**Hand-over after the customer visit: foldable mini camera quadcopter**

The customer moulds small plastic toys and wants its first flying product, for beginners who film on walks and holidays. It plans 100,000 a year. Its moulds open in one straight line, with no side slides, and assembly is by hand at benches.

What it must do:

- **Carrying:** folded, it fits a pouch of 190 × 155 × 60 mm. It opens and folds without tools, with no more than 5 N at the end of an arm. An arm must not fold in flight.
- **Mass:** at most 220 g ready to fly. There is no payload beyond its own cameras.
- **Flight:** 15 minutes on a charge. Full thrust is at least 1.4 times the weight, so that a beginner can climb out of trouble.
- **Pictures:** live video to a phone. The forward view is set by hand anywhere from level to straight down and stays there. A second, fixed view looks at the ground.
- **Landing:** short carpet and fine gravel. Everything except the feet stays 7 mm clear of the ground at any camera angle.
- **Lights:** one under each arm, so that the pilot can see which way it points.
- **Power:** the battery comes out without tools and charges from the customer's USB Micro-B lead, 5 V and 2 A. Its case must be self-extinguishing.
- **Surroundings:** indoors and in calm, dry air outdoors, 5 to 35 °C, with some dust and grass.

Parents will change blades and batteries themselves. Children will do the folding, and not gently.

# The design

**What the brief turns into**

The planning mass is 186 g. Adding up the pieces gives nearer 200 g (shells 49, arms with drives 64, propellers 9, flight board and wires 9, camera module 13, battery 56), so I size the lift for 200 g. Hover then takes 0.49 N a rotor. The other loads are that thrust on a folding joint, hands on the arms and landing on the feet.

**1. Big rotors that fold flat**

A fixed frame 155 mm wide has room for two 75 mm discs side by side. Ideal hover power goes as one over the diameter, so against 136 mm discs it needs 1.8 times the power. Arms that drop would hang 49 + 15 = 64 mm below their hinges, which is over the height. So the arms swing level about upright elbows, the front pair rearward through 125.5° and the rear pair forward through 137°. Open, the rotors stand on a square of about 183 mm. Folded, the pods lie 2.3 mm apart, or 0.4 mm at the worst of the arms' free travel. A rigid 136 mm propeller that came to rest crosswise would reach 50 + 68 = 118 mm from the middle, so each blade hinges 7.5 mm from the rotor axis and can be tucked in.

**2. A geared drive standing in the foot**

| Each rotor | Needed in hover | Available |
|---|---|---|
| Thrust | 0.49 N | about 0.8 N, to be tested |
| Torque | 10.8 × 0.49 / 0.8 = 6.6 mN·m | 2 × 6 × 0.9 = 10.8 mN·m |
| Speed | about 5,700 rpm | 44,000 / 6 = 7,330 rpm |

A 10 × 20 mm coreless brushed motor gives 2 mN·m, so it cannot turn this propeller directly. An 11-tooth pinion drives a 66-tooth wheel of module 0.3 at 11.55 mm centres. A 76-tooth wheel would have a tip radius of 11.6 mm and hit the pod's screw bosses, which begin 10.6 mm from the axis. The gears run dry, so the pair is unlike: PA6 on acetal.

The motor stands upright in the landing foot, which uses height that the feet need anyway. Air enters five slots in the arm cover, passes down the can and leaves round the foot pad. The cover holds both the motor's nose and the two 2 × 5 × 2.5 bearings, so one moulding sets the gear centres. Thrust runs from hub to shaft, shaft head, wheel and lower bearing.

**3. Elbows that click and stay open**

A screw used as the pivot would either clamp the arm or work loose. Instead the arm turns on a hollow 6 mm post in the lower shell. A boss of the upper shell goes down inside the post, lands on its floor and takes the screw. At full thrust the post root sees 0.8 × 49 = 39 N·mm, or 39 / 17.7 = 2.2 MPa, which is little for ABS. Hands and hard landings load it more, and what they put on post and stops has yet to be worked out.

A sprung 4 mm ball rides a track with a 40° ramp before each stop. At the open stop it is still on the ramp, so it pushes the arm home without play. The spring gives about 10 N at the ramp's foot and 16 N on top. The ramp alone asks 16 × tan 40° × 6.3 = 85 N·mm, or 1.7 N at the rotor. With friction I expect 3 to 4 N. Each rotor also turns so that its reaction presses its arm open, and diagonal rotors then turn alike.

**4. A battery drawer along the middle**

One cell at 3.7 V would pass 55 / 3.7 = 15 A at full power, above the 10 A of the blade contacts. Two 1,100 mAh cells in series take 7.4 A. With a limit of 2.5 A a motor, all four together could still draw 10 A, or 10.4 A with the electronics. The flight board therefore holds each motor to 2.1 A, or 4 × 2.1 + 0.4 = 8.8 A in all; full thrust needs only 1.75 A. The cells lie stacked, with 1.5 mm above them to swell. The pack slides in from the tail on side runners. A thumb tab hooks behind a rib, and both hook faces are undercut 18°, so pulling does not release it. Tray, lid and the sheet over the catch opening are V0-grade ABS. The charging socket is in the pack's nose, reached with the pack out.

The cells hold 1.1 × 7.4 = 8.1 Wh. Longer ones would run into the battery header, power button and camera bay in front, or stick out behind the body and pull the balance rearward.

**5. Cameras in one belly module**

Both cameras, the video board and the antenna sit in a housing held by two screws, so they can be tested and replaced together. The front camera's head turns on 4 mm trunnions. Two O-rings of 1.0 mm section are squeezed into 0.8 mm gaps and hold it by friction. Even a 10 g head with its weight 12 mm out asks only 1.2 N·mm; I expect about 15.

**6. Wires through a moving joint**

Each arm has a motor pair and a light pair. They run outside the battery rails, through two clips, over the hub, down beside the post and into a slack loop. The video lead has a five-pole plug at the flight board, so that end cannot enter an arm's four-pole socket. Each camera has its own flex, and the front one has a loop for the tilt.

Four lights alike would not tell front from rear, so the front light boards carry white LEDs and the rear ones red. On a full pack, 330 Ω gives a white LED of 3.1 V (8.4 − 3.1) / 330 = 16 mA, and 390 Ω gives a red one of 2.0 V the same.

**Making it**

- **Shells, arms, covers, module, head, hub, clips, button, belly insert and battery case:** moulded ABS, walls mostly 1.0 to 1.4 mm, most ribs and bosses drafted 0.7°. Each parts where a straight pull frees it, the shells and arms at the seam and the camera head at its tilt axis, so no tool needs a slide. The battery catch's two hook faces are the exception: undercut by 0.2 mm, they must spring off the mould. The arm is symmetrical, so one pair of moulds serves all four; the handed stops are in the lower shell.
- **Blades:** moulded PP, in two hands, each with its raised letter.
- **Domes:** moulded PC.
- **Gears:** moulded, with teeth and bore in the same mould half so that they run true.
- **Rotor shaft:** 304 stainless wire, headed and ground.
- **Pads, foams, label and catch cover:** die-cut.
- **Detent springs:** coiled from spring steel.
- **Boards:** FR4.
- **Bought:** motors, bearings, cells, cameras, antenna, balls, O-rings, connectors, thermistor, switch and 41 tapping screws.

**Putting it together**

1. Press the pinion on the motor. Press the bearings into the arm cover, pass the shaft with its wheel up through them and press on the hub.
2. Fit dome, light board (white for a front arm, red for a rear one), motor, ball and spring into the arm, then close it with three screws.
3. Glue the belly insert into the lower shell, then screw in the flight board and, from below, the tested camera module.
4. Set the arms on their posts, clip in the wires and plug in.
5. Snap the button into the upper shell, lower it and drive six shell and four elbow screws.
6. Fit blades, by the letters on the shell, and clips, then slide in the welded battery.

For service, two screws free a pair of blades and two free the camera module. An arm opens with three, but only after the ten screws of the body are out, since the body holds its hub.

**Check against the brief**

The bigger battery, wider elbow spacing, blades that fit only their own hubs and inlet screens asked for below are not yet in the model that follows, and hold up its release.

| Target | Verdict |
|---|---|
| 220 g | Not shown yet: 186 g planned, about 200 g by the sum of pieces, and the bigger battery adds some 46 × 10 / 8.1 − 46 = 11 g of cells; the pieces must be weighed |
| Folded 190 × 155 × 60 mm | Met: 172 × 139 × 54, with the blades tucked in, screw heads and the front arms' free travel |
| 5 N to fold, no tools | To be tested; 3 to 4 N expected |
| Arms stay open in flight | Ramp and rotor reaction both press them open; to be tested |
| 15 minutes | Missed in practice: 8.1 Wh / 32 W is 15 minutes to an empty pack, about 12 with a fifth kept for landing. It needs thicker cells, over 32 × 0.25 / 0.8 = 10 Wh, a higher roof, and rotors raised so that the folded blades clear it; their weight adds to the 32 W, so 220 g, 60 mm and the thrust ratio have to be worked out anew |
| Thrust 1.4 times weight | To be tested; 3.2 / 1.96 = 1.6 expected, less as the pack sags |
| Camera level to straight down, stays set | Range met, 0 to 90°; friction to be tested |
| Fixed ground view, live video | Fitted; the link is to be tested |
| 7 mm ground clearance | Met: 8.6 mm at the worst tilt; landing on carpet and gravel is to be tested |
| Light under each arm, to show which way it points | Met: white in front, red behind |
| Battery out without tools, USB charging | Met: Micro-B, 1.7 A drawn |
| Self-extinguishing case | V0 grade chosen; its rating at 1.0 mm is to be confirmed |
| 5 to 35 °C, dust and grass | To be tested; the motor can is expected near 70 °C |
| Rough folding by children, blades changed at home | To be tested, above all the elbow stops and the screw threads in ABS |
| Straight-opening moulds, 100,000 a year | No slides needed; the catch's 0.2 mm undercuts must spring off the mould, to be tested; output not costed, and the bench time for hand assembly is still to be worked out |

Weak spots that stay open:

- The front arms must open first, or the pods brush by 29.4 − 29.0 = 0.4 mm. Children won't keep to an order, so the front and rear elbows must stand further apart by more than that.
- Folded arms have 5.5° of free travel, and nothing holds the folded blades in. The customer has to be asked whether the pouch may do it.
- Both hands of blade fit the same posts, so a parent could mix them up. Each blade therefore has a raised A or B, 3.6 mm high, and the upper shell shows over each elbow, 5 mm high, which letter belongs there. Only the letters guard against a wrong blade, which would push its corner down. Before release, one hand needs thicker and taller hinge posts, with wider bores and thicker roots on its blades: the other hand's blades then don't go over its posts, and its own are too thick for the other hubs' clips to seat.
- Gears and motors are open to dust, and the pinion's press fit eases when warm and damp. The air inlets need a screen, and the grip left at 70 °C has to be calculated.

design.py (build123d, millimetres) builds the pieces and their assembly, and ends with product, the parts list, where each made piece names the folder of its shop programs. Its other words: bodies: what moves as one, the first standing still; joins: how the copies of a body hold; joints: a tree, each at 0 in the pose drawn; after: joints that move first; holds_by: the pair that keeps a setting, or hand, or load; stops: copies that meet at the end of a range; couples: gears, screws, belts and cables; followers: pushed along until they touch; springs: their two ends; cables: drawn only; order: each copy with the way it comes from, and how far; show: about six seconds of the product at work; comes_out: pulls right out; limbs: a latch, tab or flap that bends as part of its piece; yearly: how many are made in a year; spec: the ratings, loads, sizes and flows of such a product; drives: what moves each axis; tools: tool points with their payload; balances: it walks, flies, swims or balances. Part 1 of 3:

FILE: design.py
"""Folding camera quadcopter with geared brushed drives, standing on its feet with arms and blades folded.

x points forward, y to the left. Shells, battery, module and boards lie round the body's middle;
the pieces of an arm lie along +x from its elbow axis. Heights are counted from the floor.
"""

import functools
import math

from build123d import *


# Heights
FOOT_END = 1.5
BELLY = 14
STUB_LOW = 22.5
FORK_LOW = 25.5
ARM_LOW = 26.2
SEAM = 31  # shells and arms both part here
ARM_TOP = 35.2
FORK_TOP = ARM_TOP + 0.02  # the detent's spring presses the arm against this jaw
STUB_TOP = 39.7

# Mouldings and their screws
WALL, ROOF_WALL, FLOOR_WALL = 1.2, 1.4, 1.35
ARM_WALL = 1.1
THIN_WALL = 1.0
DRAFT = 0.7
SCREW_D, SCREW_WELL, SCREW_CLEAR, SCREW_PILOT = 1.4, 3.0, 1.5, 1.1
ELBOW_SCREW_D, ELBOW_WELL, ELBOW_CLEAR, ELBOW_PILOT = 1.7, 3.6, 1.8, 1.35
SHORT_SCREW, MID_SCREW, LONG_SCREW = 4, 5, 8
PILOT_SPARE = 0.6
BOSS_D, SPIGOT_D, SPIGOT = 3.1, 3, 0.8
SHELL_SPIGOT_PLAY, ARM_SPIGOT_PLAY = 0.3, 0.2

# Body: half outlines as (x, y, corner radius), edge profiles as (inset, z)
TAIL, RAMP_START, RAMP_TOP, CHIN_START = -54.5, -35, 22, 68.5
BELLY_ROWS = [(-57, 17.6), (-43, 20.3), (-29, 22.1), (-8, 23.6), (15, 24.2), (48, 23.9), (81, 22.2)]  # x, half width
BELLY_CORNER, BELLY_LEAN = 4.5, 0.9
HOOD_ROWS = [(-58.4, 19.8, 44.4), (-43, 21, 45.4), (-29, 22.1, 45.9), (-8, 23.6, 46.3), (15, 24.2, 46.3), (48, 23.9, 44.8), (66, 21.5, 42), (76, 17.5, 38.5)]  # x, half width, top
HOOD_FULLNESS = 4
FRONT_SHOULDER = [(84.8, 17.2, 3), (74, 30, 6), (62.5, 32.1, 20), (29.3, 34.2, 2), (10, 20.2, 0)]
FRONT_SHOULDER_LOW = [(0, SEAM), (1, 21.3), (4.4, 19.6), (12, 18.5)]
FRONT_SHOULDER_TOP = [(0, SEAM), (0.6, 36.5), (4.5, 40.2), (12, 41.4)]
REAR_SHOULDER = [(-20, 19, 0), (-33.6, 31.4, 2.5), (-48, 31.4, 3), (-58.9, 20.6, 3), (-60.8, 14, 0)]
REAR_SHOULDER_LOW = [(0, SEAM), (0.05, 28.7), (0.9, 28.6), (1.1, 27.6)]
REAR_SHOULDER_TOP = [(0, SEAM), (0.4, 36.5), (4, 40.4)]
SHELL_SCREWS = [(x, side * y) for x, y in ((-52, 20.6), (-5, 19), (37.5, 27)) for side in (1, -1)]
SHELL_SCREW_SEAT = 26.6

# Belly details
GRILLE_X, GRILLE_LENGTH, GRILLE_WIDTH, GRILLE_CORNER, GRILLE_DEPTH = -8.5, 34.6, 26, 3.5, 1.2
GRILLE_PITCH, GRILLE_RIB, GRILLE_HOLE, GRILLE_STEP, GRILLE_FIRST = 2.9, 0.9, 1.4, 5.4, -22.9
EYE_X, EYE_Y, EYE_D = -30.2, 7, 5.7
INSERT_X, INSERT_SIZE, INSERT_CORNER = 17, (6.5, 12.5), 2
DIMPLE_Y = (10.1, 15.2)
BREATHER, BREATHER_D = (-1.8, 16.8), 2
TAB_CENTRE, TAB_R = -56.4, 10.3
SCALLOP_X, SCALLOP_R = -57.6, 8  # finger room over the battery's end

# Stubs and elbows
ELBOW_X, ELBOW_Y = 63.5, 51
SPLAY = 55.5
STUB_R, STUB_TAPER, STUB_LENGTH = 10.2, 3.4, (36, 42)  # lengths: front, rear
STUB_LOW_EDGE = [(0, SEAM), (0.25, 23.6), (1.3, STUB_LOW)]
STUB_TOP_EDGE = [(0, SEAM), (0.25, 38.3), (1.6, STUB_TOP)]
FRONT_FOLD, REAR_FOLD, FOLDED_PLAY = 125.5, 137, 5.5
POST_D, POST_PLAY, POST_TOP, POST_FLOOR, POST_LEAD, ELBOW_SEAT = 6, 0.2, 34.8, 25.3, 0.25, 24.2
ELBOW_BOSS_D, SLEEVE_TOP, COLLAR_D, THRUST_RIBS = 3.5, 33.9, 8, (170, 255, 315)
PEG_AT, PEG_D, PEG_END, PEG_ROOT = 6.2, 4, 24, 29
BALL_AT, BALL_D, BALL_PLAY, BALL_MOUTH = 6.3, 4, 0.15, 3.7  # the mouth keeps the ball in its arm
TRACK_W, TRACK_LOW, TRACK_TOP, TRACK_RAMP, OPEN_LIFT = 1.4, 25.1, 26.05, 40, 0.45  # at the open stop the ball is still so far up its ramp, less the play of sleeve and tube
BALL_Z = TRACK_LOW + BALL_D / 2
SPRING_D, SPRING_WIRE, SPRING_COILS, SPRING_FREE = 3.8, 0.55, 4.5, 7.2  # 10 N at the foot of a ramp, 16 N on top of the track
SPRING_LOW = BALL_Z + round(math.sqrt((BALL_D / 2) ** 2 - (SPRING_D / 2 - SPRING_WIRE) ** 2), 2)
WIRE_ENTRY, WIRE_Z, WIRE_SLOT, WIRE_CLIP, WIRE_LANE = 215, 27, 1.8, (-22, -4.5), 18.2  # the arms' wires: angle at the elbow, height, clips in stub and body

# Arm
ARM_LENGTH = 49
HUB_R, ARM_TAPER, BEAM_LENGTH = 9.6, -2, 42
HUB_OPENING, HUB_OPENING_END = 7, 3.7
BEAM_LOW_EDGE = [(0, SEAM), (0.2, 27.3), (1.3, ARM_LOW)]
BEAM_TOP_EDGE = [(0, SEAM), (0.2, 34.1), (1.3, ARM_TOP)]
POD_R, BOWL_R, BOWL_CENTRE = 14.7, 14.6, 26.7
POD_ROOF = [(14.5, 35.6, 2.5), (8, 37.4, 6), (0, 37.8, 0)]
FOOT_TIP, FOOT_ROOT, FOOT_LEAN, FOOT_BLEND = (6.7, 6.2), (8.7, 7.9), 1.3, 2.5
FOOT_VENTS, FOOT_VENT_W, PAD_SIZE = (5.15, 4.6), 0.7, (4.7, 3.6)
RIDGE_FROM, RIDGE_TO, RIDGE_W, RIDGE_H = 9, 22, 2.6, 0.5
ARM_SCREW, POD_SCREWS = (24.3, 0), [(55.3, 10.5), (55.3, -10.5)]
ARM_SCREW_SEAT, POD_SCREW_SEAT = 28.8, 25.9
ARM_SCREWS = [(ARM_SCREW, ARM_SCREW_SEAT), *((at, POD_SCREW_SEAT) for at in POD_SCREWS)]
POD_SLOT_AT, POD_SLOT_ANGLES = 12.8, (107, 136)
FOOT_SLIT = (31, 5.9)
INLET_X, INLET_SIZE, INLET_PITCH, INLETS = 28.9, (4.4, 1.3), 2.4, 5  # the rotor's wash goes in here, down round the motor and out at the foot
DOME_OUTLINE = [(61.3, 3.2, 7.5), (56.6, 7.9, 8), (45.7, 8.5, 5)]
DOME_TOP, DOME_PEG, DOME_PEG_HOLE, DOME_TAB = 22, (48.5, 10.1), 1.3, 3.2
LIGHT_BOARD, LIGHT_BOARD_T = [(6.5, 3, 1), (1.7, 5.5, 1), (1.7, 11.8, 1), (-1.7, 11.8, 1)], 0.8
LIGHT_LEADS = (-1.5, 1.5)
LOOP_AT, LOOP_R = 14.5, 3.1  # the wires' slack for the elbow

# Drive
MODULE, PINION_TEETH, GEAR_TEETH, TOOTH_SHIFT, BACKLASH = 0.3, 11, 66, 0.25, 0.08
MOTOR_AT = ARM_LENGTH - MODULE * (PINION_TEETH + GEAR_TEETH) / 2
POD, MOTOR = (ARM_LENGTH, 0), (MOTOR_AT, 0)
MOTOR_D, MOTOR_LENGTH, MOTOR_FACE, MOTOR_SHAFT, MOTOR_FLAT = 10, 20, 29.5, 1, 0.15  # 1020 coreless motor
MOTOR_GRIP, MOTOR_COLLAR = 4, 2.2  # how much of its tail the arm grips, and of its nose the cover
PINION_LOW, PINION_TOP, GEAR_LOW, GEAR_TOP = 30.6, 33.8, 31.4, 33.4
GEAR_HUB_D, GEAR_RIM_D = 4.4, 16.6
BEARING_BORE, BEARING_D, BEARING_H = 2, 5, 2.5  # MR52ZZ
TOWER_LOW, TOWER_TOP, TOWER_D = 34.6, 45, 7.4
SHAFT_HEAD, SHAFT_SEAT_D, SHAFT_TIP_D, SHAFT_TIP, SHAFT_TOP = 29.6, 2.1, 1.9, 45.6, 50.6
PRESS, MOTOR_PRESS, PINION_PRESS, HUB_PRESS = 0.04, 0.08, 0.03, 0.03

# Propeller
HINGE_AT, HINGE_D, HINGE_PLAY, ROOT_R, ROOT_T, CLIP_T = 7.5, 3, 0.2, 3.3, 1.6, 1.2
BLADE_Z = 50.8
BAR_TOP, CLIP_Z = BLADE_Z - (ROOT_T + HINGE_PLAY) / 2, BLADE_Z + (ROOT_T + HINGE_PLAY) / 2
HINGES = [(HINGE_AT, 0), (-HINGE_AT, 0)]
BLADE_ROWS = [(2, 4.6, 0, 1.4, 0), (6.5, 5.6, 0, 1.4, 0), (12, 10.5, 17, 1.35, 0.4), (20, 15, 21, 1.3, 0.8), (30, 15.5, 18.5, 1.2, 0.9),
              (42, 13.5, 15.5, 1.1, 0.8), (52, 10.5, 13.5, 1, 0.6), (58, 7, 12.5, 0.9, 0.3), (60.5, 3.5, 12, 0.85, 0.1)]  # from the hinge, chord, pitch angle, thickness, camber
BLADE_EDGE, BLADE_TAPER, BLADE_BACK = 0.3, 1.4, 0.8  # the trailing edge, and the length and root of the wedge that runs out to it
BLADE_SECTION = [(0.62, 1), (0.86, 0.87), (0.97, 0.5)]  # from there to the round nose: part of the chord, part of the thickness
BLADE_FOLD = 138
LETTER_RISE, SHELL_LETTER, BLADE_LETTER, BLADE_LETTER_AT = 0.3, 5, 3.6, (12, 0)  # raised capitals show which blades belong on which arm
LETTERS = {  # outline and holes of a capital of height 1
    "A": [[(-0.4, -0.5), (-0.24, -0.5), (-0.166, -0.26), (0.166, -0.26), (0.24, -0.5), (0.4, -0.5), (0.09, 0.5), (-0.09, 0.5)],
          [(-0.116, -0.1), (0.116, -0.1), (0, 0.274)]],
    "B": [[(-0.3, -0.5), (0.18, -0.5), (0.33, -0.36), (0.33, -0.12), (0.22, 0.01), (0.3, 0.14), (0.3, 0.37), (0.17, 0.5), (-0.3, 0.5)],
          [(-0.14, -0.35), (0.17, -0.35), (0.17, -0.08), (-0.14, -0.08)], [(-0.14, 0.09), (0.14, 0.09), (0.14, 0.35), (-0.14, 0.35)]]}

# Battery: only its end and its tab show
PACK_REAR, PACK_FRONT, PACK_HALF, PACK_LOW, PACK_TOP, PACK_CORNER, PACK_PLAY = -60.5, 13, 14.9, 23.5, 42, 3, 0.2
PACK_LEAD, GRIP_TOP, GRIP_HALF = 1.2, 44.2, 6  # chamfer round its nose, finger ledge on its end
RUNNER_REAR, RUNNER_FRONT, RUNNER_Y, RUNNER_LOW = -54, 11, 16.15, 29.9  # a runner along each side slides on the bay's rails
BAY_RIB, RAIL_Y, RAIL_TOP = 1.5, 15.75, RUNNER_LOW - PACK_PLAY
RAILS, BRACES = [(-50.5, -20.7), (-13.3, -3.3), (7, PACK_FRONT + 1)], (-36.6, PACK_FRONT + PACK_PLAY + WALL / 2)  # the arms' wires pass between the rails
STAY_Y = 13.3  # the front braces stop the pack short of its header, and a stay ties each to the module's bay
CELL_SIZE, CELL_X, TAPE_SIZE, TAPE_T = (60, 25, 7), -26, (40, 20), 1  # 702560 pouch cells, with 1.5 free above them to swell
CELL_Z = PACK_LOW + THIN_WALL + TAPE_T
CATCH_X, CATCH_TOP, CATCH_HOOK = -44.3, 20.6, 18  # rib and barb are undercut by this angle, so that a pull cannot lift the tab
TAB_ROOT, TAB_END, TAB_T = -56, TAB_CENTRE + TAB_R - 0.35, 1.2
TAB_RIBS, TAB_RIB_FIRST, TAB_RIB_PITCH, TAB_RIB_HALF, TAB_RIB_H = 5, -53.4, 1.05, 3.6, 0.5
BARB_X, BARB_END, BARB_DEPTH, BARB_HALF = CATCH_X + 0.15, CATCH_X + 2.2, 0.7, 3
CATCH_LIFT, LUG_X, LUG_Y, LUG_Z = 5, (-48.5, -46.5), (3.8, 9.5), 21.85  # the tab meets two lugs when it has turned so far
TAB_STOP = 23.25  # a post on the barb meets the catch cover when the pack is out
CATCH_WINDOW = (BARB_END + 1, TAB_R + 0.6)  # its front end and half width
CATCH_COVER = (TAB_ROOT - 1.7, CATCH_WINDOW[0] + 2.5, CATCH_WINDOW[1] + 0.4)  # rear end, front end, half width
POWER_SIZE, POWER_Z, POWER_PITCH, POWER_HOLE = (5, 12, 4.8), SEAM - 2.4, 4, 1.3  # blade socket: plus, thermistor, minus
POWER_BLADE, POWER_X, POWER_DEPTH = (4, 0.6, 3), 14.9, 3.2  # its header on the flight board
POWER_POLES = (POWER_PITCH, 0, -POWER_PITCH)
USB_Y, USB_MOUTH, USB_SHELL = -9.2, (6.9, 1.85), 0.3  # USB Micro-B, in the nose, where it is reached only with the pack out
GUARD_T, GUARD_SIZE, GUARD_Z = 1, (25, 16.2), (PACK_LOW + PACK_TOP) / 2  # protection board
GUARD_X = PACK_FRONT - POWER_SIZE[0] - GUARD_T
CHARGE_LAMP_Y = 9.2
CELL_TABS = [(8.7, 4.6), (-8.3, 5.8), (8.7, -4.6)]  # minus, middle, plus: y, and height from the board's middle
THERMISTOR, THERMISTOR_LEADS = (1, 3, 2), [(0.8, -6.6), (-0.8, -6.6)]  # on the lower cell's end

# Flight board and button
BOARD_Z, BOARD_T, BOARD_HOLE = 18.6, 1.0, 1.6
BOARD_OUTLINE = [(20.5, 12.3, 1.5), (8.5, 12.3, 1), (8.5, 14.7, 1), (-36.6, 14.7, 2)]
BOARD_SCREWS = [(x, side * y) for x, y in ((-33.8, 11.8), (17.6, 9.5)) for side in (1, -1)]
SOCKET_SIZE, POLE_PITCH = (6.6, 4.5, 1.4), 1.2  # Pico-EZmate, four poles
POLES, FEED_POLES = 4, 5  # the video lead's plug has an empty fifth pole, so that it fits no arm's socket
ARM_SOCKETS = [(x, side * 11.6, side * 90) for x in (3.5, -17) for side in (1, -1)]  # x, y, way the wires leave
FEED_SOCKET = (10.2, -7.6, 0)
BAROMETER, BAROMETER_WELL, FOAM_D, FOAM_T = (-30.6, -2.6), 3.6, 9.6, 1.5
BUTTON_X, BUTTON_D, BUTTON_TOP, BUTTON_CAP, SWITCH_H, SWITCH_TRAVEL = 18.4, 8, 45.9, 1.8, 1.6, 0.2  # the cap lies 0.4 under the roof
BUTTON_COLLAR, BUTTON_BORE, BUTTON_PLAY, BUTTON_FLOAT = 34, 6.2, 0.3, 0.4  # the float keeps the shells from pressing the switch
BUTTON_STEM, BUTTON_FIN, BUTTON_LEG, BUTTON_BARB = 3, 1.2, (1.8, 2.85), 0.7
BUTTON_FLAT = 0.45  # on the cap's rim, so that the gate's stub clears the well
BUTTON_FLOOR = BUTTON_TOP - BUTTON_CAP - BUTTON_FLOAT

# Belly module and camera head
MODULE_REAR, MODULE_FRONT, MODULE_HALF, MODULE_CORNER, MODULE_LOW, MODULE_TOP = 22.5, 69.2, 16, 3, 13.6, 23.6
EAR, EAR_R = (53.5, 17.9), 2.7
HOOP_Y, HOOP_R, HOOPS = 12.1, 3.2, [(28.3, 34.6), (38.4, 43.5), (47.4, 52.9), (56.8, 62)]
FIN_PITCH, VENT_D, VENT_STEP = 2.8, 1.2, 4
LENS_X, LENS_BOSS_D, LENS_RING_D, LENS_D = 28.4, 9, 6.4, 3.6
VIDEO_SCREWS = [(31.9, -5.5), (65.1, 10), (65.1, -10)]
VIDEO_Z, VIDEO_T, VIDEO_REAR, VIDEO_FRONT, VIDEO_HALF = 18, 0.8, 29, 67.7, 14.4
VIDEO_SOCKET, DOWN_FLEX, FRONT_FLEX = (38, -9.8, 180), (33.4, 5.2), (59, 0)
ANTENNA_FEED, ANTENNA_NOTCH, FEED_D, FEED_H = (49.5, 11.2), (58.6, 61.6, 11.4), 2, 1.25  # U.FL socket; its lead comes up through a notch
DOWN_CAMERA, FRONT_CAMERA, CAMERA_PLAY = 6.5, 8, 0.1  # their square blocks
ANTENNA_FROM, ANTENNA_TO = 28.6, 57.3
CHEEK_IN, CHEEK_OUT, CHEEK_END, CHEEK_LOW = 11, 15, 83.3, 15.5
TILT_X, TILT_Z, TRUNNION_D, TRUNNION_END, TILT_STOP = 79, 21.5, 4, 13.2, 4.6
HEAD_R, HEAD_HALF, HEAD_FRONT, HEAD_CORNER, HEAD_FLAT, HEAD_SLOPE = 8, 10.2, 12.3, 5, 2.2, 22
TILT_TAB, TILT_TAB_Y, TILT_TAB_W, TILT_TAB_T = 1.5, 6, 2, 2.4  # two tabs behind the head end its downward tilt
FLEX_T, FLEX_SILL = 0.15, TILT_Z - HEAD_FLAT + 0.3
HEAD_SCREW_Y, HEAD_SCREW_SEAT, HEAD_LENS_D, CAMERA_BACK = 6.6, 1.4, 6, 3
LABEL_D, LABEL_T = 10, 0.1

# Each arm: name, elbow, direction when open, way it folds, its whole fold, fold as it stands
ARMS = [("front left", (ELBOW_X, ELBOW_Y), SPLAY, 1, FRONT_FOLD, FRONT_FOLD),
        ("front right", (ELBOW_X, -ELBOW_Y), -SPLAY, -1, FRONT_FOLD, FRONT_FOLD - FOLDED_PLAY),
        ("rear left", (-ELBOW_X, ELBOW_Y), 180 - SPLAY, -1, REAR_FOLD, REAR_FOLD),
        ("rear right", (-ELBOW_X, -ELBOW_Y), SPLAY - 180, 1, REAR_FOLD, REAR_FOLD)]
ELBOWS = [elbow for _, elbow, *_ in ARMS]
# Each propeller as it lies folded: hand, direction of its first hinge, directions of its two blades
# Each turns so that its reaction presses its arm against the open stop
PROPELLERS = [("B", -90, (-35, -2)), ("A", 94, (9, 4.5)), ("A", -40, (-154, 167)), ("B", 40, (175, 193))]


# ---------------------------------------------------------------- drawing aids

def tan(degrees):
    return math.tan(math.radians(degrees))


def polar(radius, degrees, centre=(0, 0)):
    return centre[0] + radius * math.cos(math.radians(degrees)), centre[1] + radius * math.sin(math.radians(degrees))


def pair(x, y):
    return [(x, y), (x, -y)]


def both_sides(half):
    """A whole outline, anticlockwise, from its left half listed front to rear."""
    return [*half, *((x, -y, r) for x, y, r in reversed(half))]


def oblong(x0, x1, y0, y1, radius=0):
    return [(x1, y1, radius), (x0, y1, radius), (x0, y0, radius), (x1, y0, radius)]


def moved_in(corners, inset):
    """Anticlockwise corners (u, v[, radius]) with every side moved inward."""
    result = []
    for a, b, c in zip([corners[-1], *corners], corners, [*corners[1:], corners[0]]):
        here = Vector(*b[:2])
        p, q = (here - Vector(*a[:2])).normalized(), (Vector(*c[:2]) - here).normalized()
        here += Vector(-p.Y - q.Y, p.X + q.X) * (inset / (1 + p.dot(q)))
        radius = b[2] if len(b) > 2 else 0
        result.append((here.X, here.Y, max(radius - inset * math.copysign(1, p.cross(q).Z), 0.4) if radius else 0))
    return result


def outline(corners, inset=0):
    """The closed line round these corners, each rounded by its radius."""
    corners, turns = moved_in(corners, inset), []
    for a, b, c in zip([corners[-1], *corners], corners, [*corners[1:], corners[0]]):
        here = Vector(*b[:2])
        p, q = (Vector(*a[:2]) - here).normalized(), (Vector(*c[:2]) - here).normalized()
        half = p.get_angle(q) / 2
        reach, bulge = b[2] / tan(half), b[2] / math.sin(math.radians(half)) - b[2]
        turns.append((here + p * reach, here + (p + q).normalized() * bulge, here + q * reach) if b[2] else (here,))
    edges = []
    for turn, following in zip(turns, [*turns[1:], turns[0]]):
        edges += [Edge.make_three_point_arc(*turn)] if len(turn) == 3 else []
        edges.append(Edge.make_line(turn[-1], following[0]))
    return Wire(edges)


def lever(radius, taper, length, inset=0):
    """The outline of a bar along +x with a round end about the origin."""
    radius -= inset
    side, far = polar(radius, 90 + taper), radius / math.cos(math.radians(taper)) + (length - inset) * tan(taper)
    return Wire([Edge.make_three_point_arc(side, (-radius, 0), (side[0], -side[1])),
                 *Wire.make_polygon([(side[0], -side[1]), (length - inset, -far), (length - inset, far), side], close=False).edges()])


def trough(u, v, radius, height, flare=0):
    """A U round (u, v), shut at this height above its centre."""
    left, right = polar(radius, 180 + flare, (u, v)), polar(radius, -flare, (u, v))
    wide = radius / math.cos(math.radians(flare)) + height * tan(flare)
    return Wire([Edge.make_three_point_arc(left, (u, v - radius), right), *Wire.make_polygon([right, (u + wide, v + height), (u - wide, v + height), left], close=False).edges()])


def stack(ring, edge, inset=0):
    """A body on the outline ring(inset) with this edge profile; with an inset, the room inside it, open past the first level."""
    way = 1 if edge[-1][1] > edge[0][1] else -1
    levels = moved_in([*edge, (99, edge[-1][1]), (99, edge[0][1])], -way * inset)[:-2]
    levels[0] = (levels[0][0], edge[0][1] - way * bool(inset), 0)
    return Solid.make_loft([Pos(0, 0, z) * ring(step) for step, z, _ in levels], ruled=True)


def prism(line, z0, z1, draft=0):
    """An outline drawn from z0 to z1, narrowing toward z1 by the draft."""
    face = Face(Pos(0, 0, z0) * line)
    face = face if face.normal_at().Z * (z1 - z0) > 0 else -face
    return Solid.extrude_taper(face, Vector(0, 0, z1 - z0), draft) if draft else Solid.extrude(face, (0, 0, z1 - z0))


def across(line, y0, y1):
    """A side view (x, z) drawn across the body."""
    return Solid.extrude(Face(Plane.XZ.offset(-y0) * line), (0, y1 - y0, 0))


def along(line, x0, x1):
    """An end view (y, z) drawn along the body."""
    return Solid.extrude(Face(Plane.YZ.offset(x0) * line), (x1 - x0, 0, 0))


def turned(line, at=(0, 0)):
    """A half section (r, z) turned about an upright axis."""
    return Pos(*at) * Solid.revolve(Face(Plane.XZ * line), 360, Axis.Z)


def pin(at, z0, z1, d):
    return Solid.make_cylinder(d / 2, abs(z1 - z0), Plane((*at, min(z0, z1))))


def boss(at, z0, z1, d):
    """A drafted boss or core pin that grows from z0 and is d across at its free end z1."""
    return Solid.make_cone(d / 2 + abs(z1 - z0) * tan(DRAFT), d / 2, abs(z1 - z0), Plane((*at, z0), z_dir=(0, 0, z1 - z0)))


def rib(a, b, z0, z1, thickness=THIN_WALL):
    """A drafted rib from a to b that grows from z0 to its free edge z1."""
    run = Vector(*b) - Vector(*a)
    line = outline(oblong(0, run.length, -thickness / 2, thickness / 2), -abs(z1 - z0) * tan(DRAFT))
    return Location(a, math.degrees(math.atan2(run.Y, run.X))) * prism(line, z0, z1, DRAFT)


def ball(at, z, radius):
    return Solid.make_sphere(radius, Plane((*at, z), x_dir=(-1, 0, 0), z_dir=(0, 0, 1)))


def cap(at, z, d, height):
    """The ball whose lowest part is d across at z and reaches this far below it; a negative height looks up."""
    radius = (d * d / 4 + height * height) / (2 * abs(height))
    return ball(at, z - height + math.copysign(radius, height), radius)


def letter(name, at, height, z0, z1):
    """A capital that stands upright for a reader who looks along +x."""
    line, *holes = [outline([(height * u, height * v) for u, v in part]) for part in LETTERS[name]]
    return Location(at, -90) * prism(line, z0, z1).cut(*(prism(hole, z0 - 1, z1 + 1) for hole in holes))


# ---------------------------------------------------------------- body

def ramp_z(x):
    """Height of the sloping underside of the tail."""
    return BELLY + (RAMP_START - x) * (RAMP_TOP - BELLY) / (RAMP_START - TAIL)


def belly(inset):
    lean, low = BELLY_LEAN / (SEAM - BELLY), BELLY + inset * (FLOOR_WALL / WALL - 1)
    tub = Solid.make_loft([Plane.YZ.offset(x) * outline([(w + 3 * lean, SEAM + 3), (-w - 3 * lean, SEAM + 3), (BELLY_LEAN - w, low, BELLY_CORNER), (w - BELLY_LEAN, low, BELLY_CORNER)], inset)
                           for x, w in BELLY_ROWS])
    top = SEAM + inset + bool(inset)
    side = [(79.2, top), (TAIL - 0.3, top), (TAIL, RAMP_TOP), (RAMP_START + 10, ramp_z(RAMP_START + 10)), (CHIN_START - 5.9, ramp_z(RAMP_START + 10)), (79, 21.3)]
    return tub & across(outline(side, inset), -30, 30)


def hood_section(x, half, top, inset):
    """A full arch over the seam, drafted at its feet."""
    half, rise, lean = half - inset, top - inset * ROOF_WALL / WALL - SEAM, 0.03
    arch = [(math.cos(math.radians(a)) ** (2 / HOOD_FULLNESS), math.sin(math.radians(a)) ** (2 / HOOD_FULLNESS)) for a in (4, 14, 30, 50, 70, 84)]
    left = [(half + 2 * lean, SEAM - 2), (half, SEAM), *(((half - lean * rise * v) * u, SEAM + rise * v) for u, v in arch)]
    points = [(x, y, z) for y, z in [*left, (0, SEAM + rise), *((-y, z) for y, z in reversed(left))]]
    steps = [0, 2, 5.5, 9, 12.5, 17, 22.5, 28, 37]
    return Wire([Edge.make_spline(points, parameters=[*steps, *(2 * steps[-1] - s for s in reversed(steps[:-1]))]), Edge.make_line(points[-1], points[0])])


def hood(inset):
    arch = Solid.make_loft([hood_section(*row, inset) for row in HOOD_ROWS])
    rear, front, low = HOOD_ROWS[0][0] + 0.2, HOOD_ROWS[-1][0] - 0.5, SEAM - inset - bool(inset)
    return arch & across(outline([(front, 50), (rear + 1.5, 50), (rear, low), (front, low)], inset), -30, 30)


def shoulder(half, edge, inset):
    return stack(functools.partial(outline, both_sides(half)), edge, inset)


def stubs(edge, inset):
    return [Location(elbow, direction + 180) * stack(functools.partial(lever, STUB_R, STUB_TAPER, STUB_LENGTH[elbow[0] < 0]), edge, inset) for _, elbow, direction, *_ in ARMS]


def throat_place(elbow, direction, way, fold):
    """x runs along the folded arm's outer flank."""
    return Location(elbow, direction + way * (fold - ARM_TAPER))


def forks(floor, grow=0):
    """The room that each arm swings in, from the seam to one jaw of its stub."""
    past, flank = SEAM + math.copysign(1, SEAM - floor), HUB_R + 0.45
    return [throat_place(elbow, direction, way, fold) * prism(outline(oblong(-13, 29, *sorted((way * flank, -way * 13))), -grow), past, floor + math.copysign(grow, floor - SEAM), 1)
            for _, elbow, direction, way, fold, _ in ARMS]


def throat_walls(z0, z1):
    """Walls that close the stubs behind the folded arms, short of the way for the wires."""
    return [throat_place(elbow, direction, way, fold) * rib((7, way * (HUB_R + 0.95)), (29 if elbow[0] < 0 else 23, way * (HUB_R + 0.95)), z0, z1, 1.5) for _, elbow, direction, way, fold, _ in ARMS]


def pack_section(inset=0):
    low, top = PACK_HALF - 0.12, PACK_HALF - 0.2
    half = [(low - PACK_CORNER, PACK_LOW, 0), (low, PACK_LOW + PACK_CORNER, 0), (PACK_HALF, SEAM, 0), (top, PACK_TOP, PACK_CORNER)]
    return outline([*half, *((-y, z, r) for y, z, r in reversed(half))], inset)


def battery_bay(grow=0):
    """The pack's way, with a groove for each runner."""
    play = PACK_PLAY + grow
    grooves = along(outline(oblong(-RUNNER_Y - play - 0.05, RUNNER_Y + play + 0.05, RUNNER_LOW - play, SEAM + play)), PACK_REAR - 2, RUNNER_REAR + 2)
    return along(pack_section(-play), PACK_REAR - 2, PACK_FRONT).fuse(grooves)


def ears(z0, z1, radius):
    """A round-ended lug on each side of the module, this wide at z1."""
    return [Location((x, y), -math.copysign(90, y)) * prism(lever(radius + abs(z1 - z0) * tan(DRAFT), 0, EAR[1] - MODULE_HALF + 0.7), z0, z1, DRAFT) for x, y in pair(*EAR)]


def module_bay(grow):
    """The recess for the belly module, its ears and the camera head."""
    plan = [(95, MODULE_HALF, 0), (MODULE_REAR, MODULE_HALF, MODULE_CORNER), (MODULE_REAR, -MODULE_HALF, MODULE_CORNER), (95, -MODULE_HALF, 0)]
    ceiling = MODULE_TOP + grow
    return [prism(outline(plan, -0.35 - grow), BELLY - 1, ceiling, DRAFT),
            prism(outline(oblong(CHIN_START - 2, 94, -CHEEK_IN, CHEEK_IN, 1), -grow), MODULE_TOP - 2, TILT_Z + HEAD_R + 0.3 + grow, DRAFT),
            *ears(BELLY - 1, ceiling, EAR_R + 0.15 + grow)]


def belly_recesses(grow):
    grille = oblong(GRILLE_X - GRILLE_LENGTH / 2, GRILLE_X + GRILLE_LENGTH / 2, -GRILLE_WIDTH / 2, GRILLE_WIDTH / 2, GRILLE_CORNER)
    return [prism(outline(grille, -grow), BELLY - 1, BELLY + GRILLE_DEPTH + grow), *(pin(at, BELLY - 1, BELLY + 0.6 + grow * 0.8, EYE_D + 1.6 * grow) for at in pair(EYE_X, EYE_Y))]


@functools.cache
def lower_body(inset=0):
    whole = belly(inset).fuse(shoulder(FRONT_SHOULDER, FRONT_SHOULDER_LOW, inset), shoulder(REAR_SHOULDER, REAR_SHOULDER_LOW, inset), *stubs(STUB_LOW_EDGE, inset))
    return whole.cut(*module_bay(inset), *belly_recesses(inset))


@functools.cache
def upper_body(inset=0):
    return hood(inset).fuse(shoulder(FRONT_SHOULDER, FRONT_SHOULDER_TOP, inset), shoulder(REAR_SHOULDER, REAR_SHOULDER_TOP, inset), *stubs(STUB_TOP_EDGE, inset))


def shell_wells(grow=0):
    return [*(boss(at, BELLY - 1, SHELL_SCREW_SEAT + grow, SCREW_WELL - 0.15 + 2 * grow) for at in SHELL_SCREWS),
            *(boss(elbow, STUB_LOW - 1, ELBOW_SEAT + grow, ELBOW_WELL - 0.05 + 2 * grow) for elbow in ELBOWS)]


def spigot_seat(at, seat, play):
    """Lead-in socket for the boss of the other half, with the screw's way through."""
    return [Solid.make_cone((SPIGOT_D + play) / 2, (SPIGOT_D + play) / 2 + 0.2, 2 * SPIGOT, Plane((*at, SEAM - SPIGOT))), boss(at, SEAM, seat - 0.2, SCREW_CLEAR)]


def insert_outline(inset=0):
    return outline(oblong(-INSERT_SIZE[0] / 2, INSERT_SIZE[0] / 2, -INSERT_SIZE[1] / 2, INSERT_SIZE[1] / 2, INSERT_CORNER), inset)


def tab_hole(top):
    return pin((TAB_CENTRE, 0), BELLY - 1, top, 2 * TAB_R)


def tab_lugs(low):
    return [prism(outline(oblong(*LUG_X, *sorted(side * y for y in LUG_Y))), low, PACK_LOW) for side in (1, -1)]


def catch_rib():
    """The rib that the barb hooks under."""
    hook, low = CATCH_X - (BARB_DEPTH + 0.05) * tan(CATCH_HOOK), BELLY + 3
    return across(outline([(CATCH_X - WALL, low), (hook + 0.04, low), (hook, CATCH_TOP - BARB_DEPTH - 0.05), (CATCH_X, CATCH_TOP), (CATCH_X - WALL, CATCH_TOP)]), -5, 5)


def wire_slot():
    """The slot, along x and with a lead-in, that a clip holds an arm's four wires in."""
    half, top = WIRE_SLOT / 2, WIRE_Z + 2.5
    side = [(half, WIRE_Z - 1), (half + 0.04, top - 0.5), (half + 0.6, top + 0.3)]
    return along(outline([*side, *((-y, z) for y, z in reversed(side))]), -0.9, 0.9)


def stub_clips():
    return [Location(elbow, direction) * Pos(WIRE_CLIP[0], way * WIRE_CLIP[1]) for _, elbow, direction, way, *_ in ARMS]


def body_clips():
    return [Pos(*at) for x in BRACES for at in pair(x, WIRE_LANE)]


def detent_track(way, fold, overrun):
    """The ring under the ball, from the open position at 0: a flat top, and a ramp down toward each stop."""
    start, end = fold - 180 + overrun, 180 - overrun
    section = [(BALL_AT - TRACK_W / 2 - 0.03, STUB_LOW + WALL / 2), (BALL_AT + TRACK_W / 2 + 0.03, STUB_LOW + WALL / 2), (BALL_AT + TRACK_W / 2, TRACK_TOP), (BALL_AT - TRACK_W / 2, TRACK_TOP)]
    track = Rot(0, 0, min(way * start, way * end)) * Solid.revolve(Face(Plane.XZ * outline(section)), end - start, Axis.Z)
    for angle, inward, lift in ((0, way, OPEN_LIFT), (fold - FOLDED_PLAY, -way, 0)):
        toe = BALL_D / 2 * tan(TRACK_RAMP / 2) - lift / tan(TRACK_RAMP)
        valley = [(toe, TRACK_LOW), (toe + 2 / tan(TRACK_RAMP), TRACK_LOW + 2), (-8, TRACK_LOW + 2), (-8, TRACK_LOW)]
        track -= Rot(0, 0, way * angle) * along(outline([(inward * y, z) for y, z in valley]), 0, 2 * BALL_AT)
    return track


def post_radius(z):
    return POST_D / 2 - (z - ARM_LOW) * tan(DRAFT)


def elbow_post():
    """Thrust collar and hollow post, which takes the upper shell's boss."""
    bore, floor = (ELBOW_BOSS_D + SHELL_SPIGOT_PLAY) / 2, STUB_LOW + WALL / 2
    mouth, top = bore + (POST_TOP - POST_FLOOR) * tan(0.55), post_radius(POST_TOP)
    return turned(outline([(0, floor), (COLLAR_D / 2 + 0.04, floor), (COLLAR_D / 2, ARM_LOW - 0.12), (POST_D / 2, ARM_LOW - 0.12), (top, POST_TOP - 2 * POST_LEAD), (top - POST_LEAD, POST_TOP),
                           (mouth + POST_LEAD, POST_TOP), (mouth, POST_TOP - 2 * POST_LEAD), (bore, POST_FLOOR), (0, POST_FLOOR)]))


def tilt_slots():
    """The tabs of the camera head run in these, and meet their front ends."""
    half = TILT_TAB_W / 2 + 0.4
    return [prism(outline(oblong(TILT_X - 6, TILT_X + TILT_TAB_T, y - half, y + half)), TILT_Z + HEAD_R, SEAM + 1) for _, y in pair(0, TILT_TAB_Y)]


def make_lower_shell():
    floor, stub_floor = BELLY + WALL / 2, STUB_LOW + WALL / 2
    peg_angle = math.degrees(math.asin((PEG_D / 2 + WALL / 2 + 0.03) / PEG_AT))
    with BuildPart() as room:
        add(lower_body(WALL))
        add([boss(at, floor, SEAM, SCREW_WELL + 1.9) for at in SHELL_SCREWS], mode=Mode.SUBTRACT)
        add([rib((x, y * 1.1), (x, y * 1.3), floor, SEAM, 2.6) for x, y in SHELL_SCREWS[2:4]], mode=Mode.SUBTRACT)
        add([boss(at, floor, BOARD_Z, BOSS_D) for at in BOARD_SCREWS], mode=Mode.SUBTRACT)
        add([boss(at, MODULE_TOP + WALL / 2, MODULE_TOP + 4.5, BOSS_D) for at in pair(*EAR)], mode=Mode.SUBTRACT)
        add(throat_walls(stub_floor, SEAM), mode=Mode.SUBTRACT)
        add(pin((EYE_X, 0), floor, BELLY + WALL + 0.5, 2 * EYE_Y - EYE_D), mode=Mode.SUBTRACT)  # backs the dimple between the eyes
        # Battery rails, which also keep the wires off the pack; their braces, the mouth's lining, the end stops and the catch's rib
        add([rib((start, y), (end, y), floor, RAIL_TOP, WALL) for start, end in RAILS for _, y in pair(0, RAIL_Y)], mode=Mode.SUBTRACT)
        add([rib((x, side * start), (x, side * end), floor, RAIL_TOP - 0.1, WALL) for x, start, end in zip(BRACES, (RAIL_Y, 12.6), (20.6, 24)) for side in (1, -1)], mode=Mode.SUBTRACT)
        add([rib((BRACES[1], y), (MODULE_REAR - WALL / 2, y), floor, RAIL_TOP - 0.1, THIN_WALL) for _, y in pair(0, STAY_Y)], mode=Mode.SUBTRACT)
        add([rib((x, math.copysign(RAIL_Y, y)), (x, y * 0.9), floor, RAIL_TOP - 0.1, 2.6) for x, y in SHELL_SCREWS[2:4]], mode=Mode.SUBTRACT)
        add([rib((-61, y), (-50, y), floor, RAIL_TOP, BAY_RIB) for _, y in pair(0, PACK_HALF + BAY_RIB / 2)], mode=Mode.SUBTRACT)
        add([catch_rib(), *tab_lugs(BELLY)], mode=Mode.SUBTRACT)
        # Clips for the arms' wires
        add([at * rib(*pair(0, 2.6), BELLY + 5, RAIL_TOP - 0.1, WALL) for at in stub_clips()], mode=Mode.SUBTRACT)
        # Stops for the peg under each arm
        for _, elbow, direction, way, fold, _ in ARMS:
            for angle in (direction + 180 - way * peg_angle, direction + 180 + way * (fold + peg_angle)):
                add(rib(polar(2, angle, elbow), polar(11.5, angle, elbow), stub_floor, FORK_LOW, WALL), mode=Mode.SUBTRACT)
    with BuildPart() as shell:
        add(lower_body())
        add(room.part, mode=Mode.SUBTRACT)
        add([*forks(FORK_LOW), battery_bay(), tab_hole(PACK_LOW + 1).cut(*tab_lugs(LUG_Z))], mode=Mode.SUBTRACT)
        add([at * wire_slot() for at in (*stub_clips(), *body_clips())], mode=Mode.SUBTRACT)
        # Elbow posts, and the detent tracks that run from stop to stop and brace them
        with Locations(*ELBOWS):
            add(elbow_post())
        add([Location(elbow, direction) * detent_track(way, fold, peg_angle) for _, elbow, direction, way, fold, _ in ARMS])
        # Screws
        add([*shell_wells(), *(pin(elbow, STUB_LOW, SEAM, ELBOW_CLEAR) for elbow in ELBOWS)], mode=Mode.SUBTRACT)
        add([cut for at in SHELL_SCREWS for cut in spigot_seat(at, SHELL_SCREW_SEAT, SHELL_SPIGOT_PLAY)], mode=Mode.SUBTRACT)
        add([boss(at, BOARD_Z + 1, BOARD_Z + BOARD_T - SHORT_SCREW - PILOT_SPARE, SCREW_PILOT - 0.05) for at in BOARD_SCREWS], mode=Mode.SUBTRACT)
        add([pin(at, MODULE_TOP - 1, SEAM, SCREW_PILOT) for at in pair(*EAR)], mode=Mode.SUBTRACT)
        # Grille
        with BuildSketch(Plane.XY.offset(BELLY + 0.1)):
            with Locations((GRILLE_X, 0)), GridLocations(0, GRILLE_PITCH, 1, 8):
                Rectangle(GRILLE_LENGTH + 1, GRILLE_RIB)
        extrude(amount=GRILLE_DEPTH)
        with BuildSketch(Plane.XY.offset(BELLY - 1)):
            with Locations(*[(GRILLE_FIRST + GRILLE_STEP * (k + row % 2 / 2), row * GRILLE_PITCH) for row in (-4, -2, -1, 0, 1, 2, 4) for k in range(6 - row % 2)]):
                Circle(GRILLE_HOLE / 2)
            with Locations(*pair(*BREATHER)):
                Circle(BREATHER_D / 2)
            add(Face(Pos(INSERT_X, 0) * insert_outline(-0.1)))
        extrude(amount=GRILLE_DEPTH + WALL + 1.2, mode=Mode.SUBTRACT)
        # Mock sensor eyes and dimples
        add([cap(at, BELLY + 0.6, EYE_D - 0.5, 1) & pin(at, BELLY - 1, BELLY + 0.8, 2 * EYE_D) for at in pair(EYE_X, EYE_Y)])
        add([cap((EYE_X, 0), BELLY, 3, -0.45), *(cap(at, BELLY, 2.1, -0.3) for y in DIMPLE_Y for at in pair(INSERT_X, y))], mode=Mode.SUBTRACT)
        # Stops for the camera head, level and down, and the way for the module's lead
        add(prism(outline(oblong(TILT_X + TILT_STOP, TILT_X + TILT_STOP + THIN_WALL, -4, 4)), SEAM - 0.5, TILT_Z + HEAD_R - (TILT_STOP - HEAD_FLAT) * tan(HEAD_SLOPE)))
        add([*tilt_slots(), prism(outline(oblong(24.5, 29.5, -4, 4, 1)), MODULE_TOP - 1, MODULE_TOP + 2)], mode=Mode.SUBTRACT)
    return shell.part


def button_bore():
    return boss((BUTTON_X, 0), BUTTON_COLLAR - 1, BUTTON_TOP - BUTTON_CAP, BUTTON_BORE)


def button_well():
    """The cap's recess, whose floor takes a heavy thumb, with a lead-in to the bore."""
    floor, radius = BUTTON_FLOOR, (BUTTON_D + BUTTON_PLAY) / 2
    return turned(outline([(0, floor - 0.4), (BUTTON_BORE / 2 - 0.05, floor - 0.4), (BUTTON_BORE / 2 + 0.35, floor), (radius, floor), (radius + 0.03, BUTTON_TOP - 0.2), (radius + 1.2, BUTTON_TOP + 1), (0, BUTTON_TOP + 1)]), (BUTTON_X, 0))


def scallop(grow=0):
    return boss((SCALLOP_X, 0), PACK_TOP + 6, PACK_TOP + PACK_PLAY - 0.1, 2 * (SCALLOP_R + grow))


def make_upper_shell():
    roof, stub_roof = HOOD_ROWS[3][2], STUB_TOP - WALL / 2
    with BuildPart() as room:
        add(upper_body(WALL))
        add(throat_walls(stub_roof, SEAM), mode=Mode.SUBTRACT)
        add([boss((BUTTON_X, 0), roof, BUTTON_COLLAR, BUTTON_BORE + 2.2), boss((BUTTON_X, 0), roof, BUTTON_FLOOR - WALL, BUTTON_D + 2.4)], mode=Mode.SUBTRACT)
        # Ribs that keep the battery down and line its mouth
        add([rib((-58, y), (PACK_FRONT - 2, y), roof, PACK_TOP + PACK_PLAY, WALL) for _, y in pair(0, SCALLOP_R + WALL / 2)], mode=Mode.SUBTRACT)
        add([scallop(WALL), *(rib((-61, y), (-54, y), roof, SEAM + PACK_PLAY, BAY_RIB) for _, y in pair(0, PACK_HALF + BAY_RIB / 2))], mode=Mode.SUBTRACT)
        add([boss(at, roof, SEAM - 2, BOSS_D - 0.03) for at in SHELL_SCREWS], mode=Mode.SUBTRACT)
        add([rib((x, y * 1.05), (x, y * 1.3), roof, SEAM + 0.2, WALL) for x, y in SHELL_SCREWS[2:4]], mode=Mode.SUBTRACT)
        # Ribs that bear on the back of each hub, level with the jaw
        add([rib(polar(HUB_OPENING - 0.4, direction + way * angle, elbow), polar(10.8, direction + way * angle, elbow), stub_roof, FORK_TOP)
             for _, elbow, direction, way, *_ in ARMS for angle in THRUST_RIBS], mode=Mode.SUBTRACT)
    with BuildPart() as shell:
        add(upper_body())
        add(room.part, mode=Mode.SUBTRACT)
        add([*forks(FORK_TOP), battery_bay(), scallop(), button_bore(), button_well()], mode=Mode.SUBTRACT)
        add([boss(at, SEAM + 0.5, SEAM - SPIGOT, SPIGOT_D) for at in SHELL_SCREWS])
        add([boss(at, SEAM - 1, SHELL_SCREW_SEAT + LONG_SCREW + PILOT_SPARE, SCREW_PILOT - 0.05) for at in SHELL_SCREWS], mode=Mode.SUBTRACT)
        # Bosses for the elbow screws, which go down inside the posts
        tip, root = ELBOW_BOSS_D / 2, ELBOW_BOSS_D / 2 + (stub_roof - POST_FLOOR) * tan(0.55)
        with Locations(*ELBOWS):
            add(turned(outline([(0, POST_FLOOR), (tip - 0.35, POST_FLOOR), (tip, POST_FLOOR + 0.7), (root, stub_roof - 1.4), (root + 1.1, stub_roof), (0, stub_roof)])))
            add(boss((0, 0), POST_FLOOR - 1, ELBOW_SEAT + LONG_SCREW + 3, ELBOW_PILOT - 0.15), mode=Mode.SUBTRACT)
        # Over each elbow, the letter of the blades that belong on its arm
        add([letter(hand, elbow, SHELL_LETTER, STUB_TOP - 0.5, STUB_TOP + LETTER_RISE) for elbow, (hand, *_) in zip(ELBOWS, PROPELLERS)])
    return shell.part


# ---------------------------------------------------------------- arm

def beam(edge, inset):
    return stack(functools.partial(lever, HUB_R, ARM_TAPER, BEAM_LENGTH), edge, inset)


def bowl(inset):
    radius, top = BOWL_R - inset, SEAM + bool(inset)
    lean = math.degrees(math.atan((POD_R - BOWL_R) / (SEAM - BOWL_CENTRE)))
    equator, rim = polar(radius, -lean, (0, BOWL_CENTRE)), (POD_R - inset + (top - SEAM) * tan(lean), top)
    return turned(Wire([Edge.make_three_point_arc((0, BOWL_CENTRE - radius), polar(radius, -45, (0, BOWL_CENTRE)), equator),
                        *Wire.make_polygon([equator, rim, (0, top), (0, BOWL_CENTRE - radius)], close=False).edges()]), POD)


def foot(inset):
    """The oval, tapering leg that holds the motor."""
    def ring(z):
        part = (z - FOOT_END) / (SEAM - FOOT_END)
        a, b = (tip + (root - tip) * part - inset for tip, root in zip(FOOT_TIP, FOOT_ROOT))
        return Wire([Edge.make_ellipse(a, b, Plane((MOTOR_AT - FOOT_LEAN * part, 0, z)))])
    return Solid.make_loft([ring(FOOT_END + inset), ring(SEAM + bool(inset))], ruled=True)


@functools.cache
def arm_body(inset=0):
    pod = bowl(inset).fuse(foot(inset))
    crease = [edge for edge in pod.edges() if edge.geom_type == GeomType.BSPLINE and BELLY - 3 < edge.center().Z < SEAM - 0.5 and MOTOR_AT - 2 < edge.center().X and edge.bounding_box().size.Y > 0.1]
    return (pod if inset else pod.fillet(FOOT_BLEND, crease)).fuse(beam(BEAM_LOW_EDGE, inset))


@functools.cache
def cover_body(inset=0):
    section = moved_in([(-5, SEAM), (POD_R, SEAM), *POD_ROOF[:-1], (-5, POD_ROOF[-1][1])], inset)
    low = SEAM - bool(inset)
    roof = turned(outline([(0, low), (section[1][0], low), *section[2:4], (0, POD_ROOF[-1][1] - inset)]), POD)
    return roof.fuse(beam(BEAM_TOP_EDGE, inset))


def arm_wells(grow=0):
    return [boss(at, BELLY, seat + grow, SCREW_WELL - 0.15 + 2 * grow) for at, seat in ARM_SCREWS]


def dome_prism(inset):
    return prism(outline(both_sides(DOME_OUTLINE), inset), DOME_TOP + bool(inset), BOWL_CENTRE - BOWL_R - 1, 1)


def foot_vent(quarter):
    """One of the four curved slots round the pad."""
    points = [Vector(MOTOR_AT + FOOT_VENTS[0] * math.cos(a), FOOT_VENTS[1] * math.sin(a)) for a in (math.radians(90 * quarter + d) for d in (14, 45, 76))]
    return Edge.make_three_point_arc(*points)


def pod_slots():
    return [Location(polar(POD_SLOT_AT, side * a, POD), side * a) * prism(outline(oblong(-0.65, 0.65, -0.7, 0.7)), BOWL_CENTRE - 1, BELLY + 3, DRAFT) for a in POD_SLOT_ANGLES for side in (1, -1)]


def foot_slits():
    return [Location((x, y), math.copysign(45, y)) * prism(outline(oblong(-0.95, 0.95, -0.6, 0.6)), BELLY + 3, ARM_LOW + ARM_WALL + 0.4, DRAFT) for x, y in pair(*FOOT_SLIT)]


def ball_bore():
    """The detent's tube, with a lead-in above and a narrow mouth below."""
    bore, mouth = (BALL_D + BALL_PLAY) / 2, BALL_MOUTH / 2
    return turned(outline([(0, ARM_LOW - 0.5), (mouth - 0.5 * tan(20), ARM_LOW - 0.5), (bore, ARM_LOW + (bore - mouth) / tan(20)), (bore + 0.06, SLEEVE_TOP - 0.3), (bore + 0.4, SLEEVE_TOP + 0.1), (0, SLEEVE_TOP + 0.1)]), (BALL_AT, 0))


def sleeve_bore():
    low, top = (post_radius(z) + POST_PLAY / 2 for z in (ARM_LOW + 0.4, SLEEVE_TOP + 0.1))
    return turned(outline([(0, ARM_LOW - 0.1), (low + 0.4, ARM_LOW - 0.1), (low, ARM_LOW + 0.4), (top, SLEEVE_TOP + 0.1), (0, SLEEVE_TOP + 0.1)]))

def make_arm():
    floor, motor_low, grip = ARM_LOW + ARM_WALL / 2, MOTOR_FACE - MOTOR_LENGTH, (MOTOR_D - MOTOR_PRESS) / 2
    with BuildPart() as room:
        add(arm_body(ARM_WALL))
        add([boss(ARM_SCREW, floor, SEAM, SCREW_WELL + 1.8), *(boss(at, BELLY, SEAM, SCREW_WELL + 1.7) for at in POD_SCREWS)], mode=Mode.SUBTRACT)
        add([boss(at, BELLY, DOME_TOP - THIN_WALL, 2.4) for at in pair(*DOME_PEG)], mode=Mode.SUBTRACT)
        # The stop peg's root, from the sleeve to the hub's wall
        add(rib((-POST_D / 2, 0), (-HUB_R, 0), floor, PEG_ROOT, PEG_D + 0.1), mode=Mode.SUBTRACT)
        # Motor socket: four ribs with a step, which grip its tail and let its nose follow the cover's collar
        for angle, reach, top in ((0, 7.3, 19), (90, 9, 25), (180, 10, 25), (270, 9, 25)):
            add(rib(polar(3.4, angle, MOTOR), polar(reach, angle, MOTOR), FOOT_END, top, 0.9), mode=Mode.SUBTRACT)
    with BuildPart() as arm:
        add(arm_body())
        add(room.part, mode=Mode.SUBTRACT)
        free = MOTOR_D / 2 + 0.2
        add(turned(outline([(0, motor_low), (grip, motor_low), (grip, motor_low + MOTOR_GRIP), (free - 0.1, motor_low + MOTOR_GRIP + 1), (free, 24), (free + 0.6, 25.2), (0, 25.2)]), MOTOR), mode=Mode.SUBTRACT)
        # Ridge along the underside
        ridge = [Plane.YZ.offset(x) * Wire([Edge.make_three_point_arc((-w, floor), (0, ARM_LOW - h), (w, floor)), Edge.make_line((w, floor), (-w, floor))])
                 for x, w, h in ((RIDGE_FROM + 1.5, RIDGE_W * 0.65, RIDGE_H), (RIDGE_FROM + 7, RIDGE_W * 0.65, RIDGE_H), (RIDGE_TO, RIDGE_W * 0.35, -0.05))]
        add(Solid.make_loft(ridge, ruled=True))
        # Sleeve, detent tube and stop peg
        add([boss((0, 0), floor, SLEEVE_TOP, POST_D + 2), boss((BALL_AT, 0), floor, SLEEVE_TOP, BALL_D + 2.2), boss((-PEG_AT, 0), floor, PEG_END, PEG_D)])
        add([sleeve_bore(), ball_bore(), pin((-PEG_AT, 0), PEG_END + THIN_WALL, SEAM, PEG_D - 2.2)], mode=Mode.SUBTRACT)
        # Screws, dome window and its pegs
        add([*arm_wells(), *(cut for at, seat in ARM_SCREWS for cut in spigot_seat(at, seat, ARM_SPIGOT_PLAY))], mode=Mode.SUBTRACT)
        add(dome_prism(-0.1), mode=Mode.SUBTRACT)
        add([pin(at, DOME_TOP - 1.5, DOME_TOP + LIGHT_BOARD_T + 0.4, DOME_PEG_HOLE - 0.1) for at in pair(*DOME_PEG)])
        # Vents in the foot, and slots for a propeller guard
        with BuildSketch():
            for quarter in range(4):
                SlotArc(foot_vent(quarter), FOOT_VENT_W)
        extrude(amount=FOOT_END + ARM_WALL + 0.6, mode=Mode.SUBTRACT)
        add([*pod_slots(), *foot_slits()], mode=Mode.SUBTRACT)
    return arm.part


def motor_collar(roof):
    """Centres the motor's nose in the same moulding as the bearings; it is open toward the main gear."""
    bore, low, outer = MOTOR_D / 2 + 0.01, MOTOR_FACE - MOTOR_COLLAR, MOTOR_D / 2 + THIN_WALL
    collar = turned(outline([(bore + 0.4, low), (outer, low), (outer + 0.1, roof), (bore - 0.06, roof), (bore, MOTOR_FACE - 0.3), (bore + 0.015, low + 0.6)]), MOTOR)
    return collar - boss(POD, low - 1, roof + 1, MODULE * (GEAR_TEETH + 2) + 0.7)


def make_arm_cover():
    roof, seat = POD_ROOF[-1][1] - ARM_WALL / 2, (BEARING_D - PRESS) / 2
    with BuildPart() as room:
        add(cover_body(ARM_WALL))
        add(boss(POD, roof, TOWER_LOW, TOWER_D), mode=Mode.SUBTRACT)
        add([boss(at, roof, SEAM - 2, BOSS_D - 0.03) for at in (ARM_SCREW, *POD_SCREWS)], mode=Mode.SUBTRACT)
        add([rib(polar(1, a, at), polar(3, a, at), roof, SEAM, 2) for at, a in zip(POD_SCREWS, (59, -59))], mode=Mode.SUBTRACT)
    with BuildPart() as cover:
        add(cover_body())
        add(room.part, mode=Mode.SUBTRACT)
        # Bearing tower
        add(turned(outline([(0, roof), (TOWER_D / 2 + 1.6, roof), (TOWER_D / 2 + 0.2, roof + 1.8, 2), (TOWER_D / 2, TOWER_TOP, 0.5), (0, TOWER_TOP)]), POD))
        bore = [(seat + 0.5, TOWER_LOW - 0.2), (seat, TOWER_LOW + 0.3), (seat, TOWER_LOW + BEARING_H), (seat - 0.35, TOWER_LOW + BEARING_H),
                (seat - 0.42, TOWER_TOP - BEARING_H), (seat, TOWER_TOP - BEARING_H), (seat, TOWER_TOP - 0.3), (seat + 0.5, TOWER_TOP + 0.2)]
        add(turned(outline([(0, bore[0][1]), *bore, (0, bore[-1][1])]), POD), mode=Mode.SUBTRACT)
        # Opening over the hub for post and wires, short of the detent spring's seat
        add(pin((0, 0), SEAM, STUB_TOP, 2 * HUB_OPENING) & prism(outline(oblong(-HUB_R, HUB_OPENING_END, -HUB_R, HUB_R)), SEAM, STUB_TOP), mode=Mode.SUBTRACT)
        # Collar round the motor, the rib that keeps it down, and the air inlets behind it
        add([motor_collar(roof) & cover_body(ARM_WALL / 2).fuse(pin(MOTOR, ARM_LOW, SEAM, 2 * MOTOR_D)), rib((MOTOR_AT - MOTOR_D / 2 - 0.5, 0), (MOTOR_AT - 3.2, 0), ARM_TOP - ARM_WALL / 2, MOTOR_FACE + 0.1)])
        with BuildSketch(Plane.XY.offset(ARM_TOP + 0.5)):
            with Locations((INLET_X, 0)), GridLocations(0, INLET_PITCH, 1, INLETS):
                SlotOverall(*INLET_SIZE)
        extrude(amount=-ARM_WALL - 0.7, mode=Mode.SUBTRACT)
        add([boss(at, SEAM + 0.5, SEAM - SPIGOT, SPIGOT_D) for at in (ARM_SCREW, *POD_SCREWS)])
        add([boss(at, SEAM - 1, ARM_SCREW_SEAT + MID_SCREW + PILOT_SPARE, SCREW_PILOT - 0.05) for at in (ARM_SCREW, *POD_SCREWS)], mode=Mode.SUBTRACT)
    return cover.part


def make_detent_ball():
    with BuildPart() as part:
        Sphere(BALL_D / 2)
    return part.part


def make_detent_spring():
    return ring(SPRING_D - 2 * SPRING_WIRE, SPRING_D, ARM_TOP - ARM_WALL - SPRING_LOW)


def dome_body(inset=0):
    return ball(POD, BOWL_CENTRE, BOWL_R + 0.2 - inset) & dome_prism(inset)


def make_light_dome():
    with BuildPart() as dome:
        add(dome_body())
        with BuildSketch(Plane.XY.offset(DOME_TOP)):
            with Locations((DOME_PEG[0], 0)):
                SlotCenterToCenter(2 * DOME_PEG[1], DOME_TAB, rotation=90)
            with Locations(*pair(*DOME_PEG)):
                Circle(DOME_PEG_HOLE / 2, mode=Mode.SUBTRACT)
        extrude(amount=-THIN_WALL)
        add(dome_body(THIN_WALL), mode=Mode.SUBTRACT)
    return dome.part


def make_light_board():
    with BuildPart() as board:
        with BuildSketch():
            add(Face(outline(both_sides(LIGHT_BOARD))))
            with Locations(*pair(0, DOME_PEG[1])):
                Circle(DOME_PEG_HOLE / 2, mode=Mode.SUBTRACT)
        extrude(amount=LIGHT_BOARD_T)
    return board.part


def make_foot_pad():
    with BuildPart() as pad:
        with BuildSketch():
            Ellipse(*PAD_SIZE)
        extrude(amount=FOOT_END)
    return pad.part
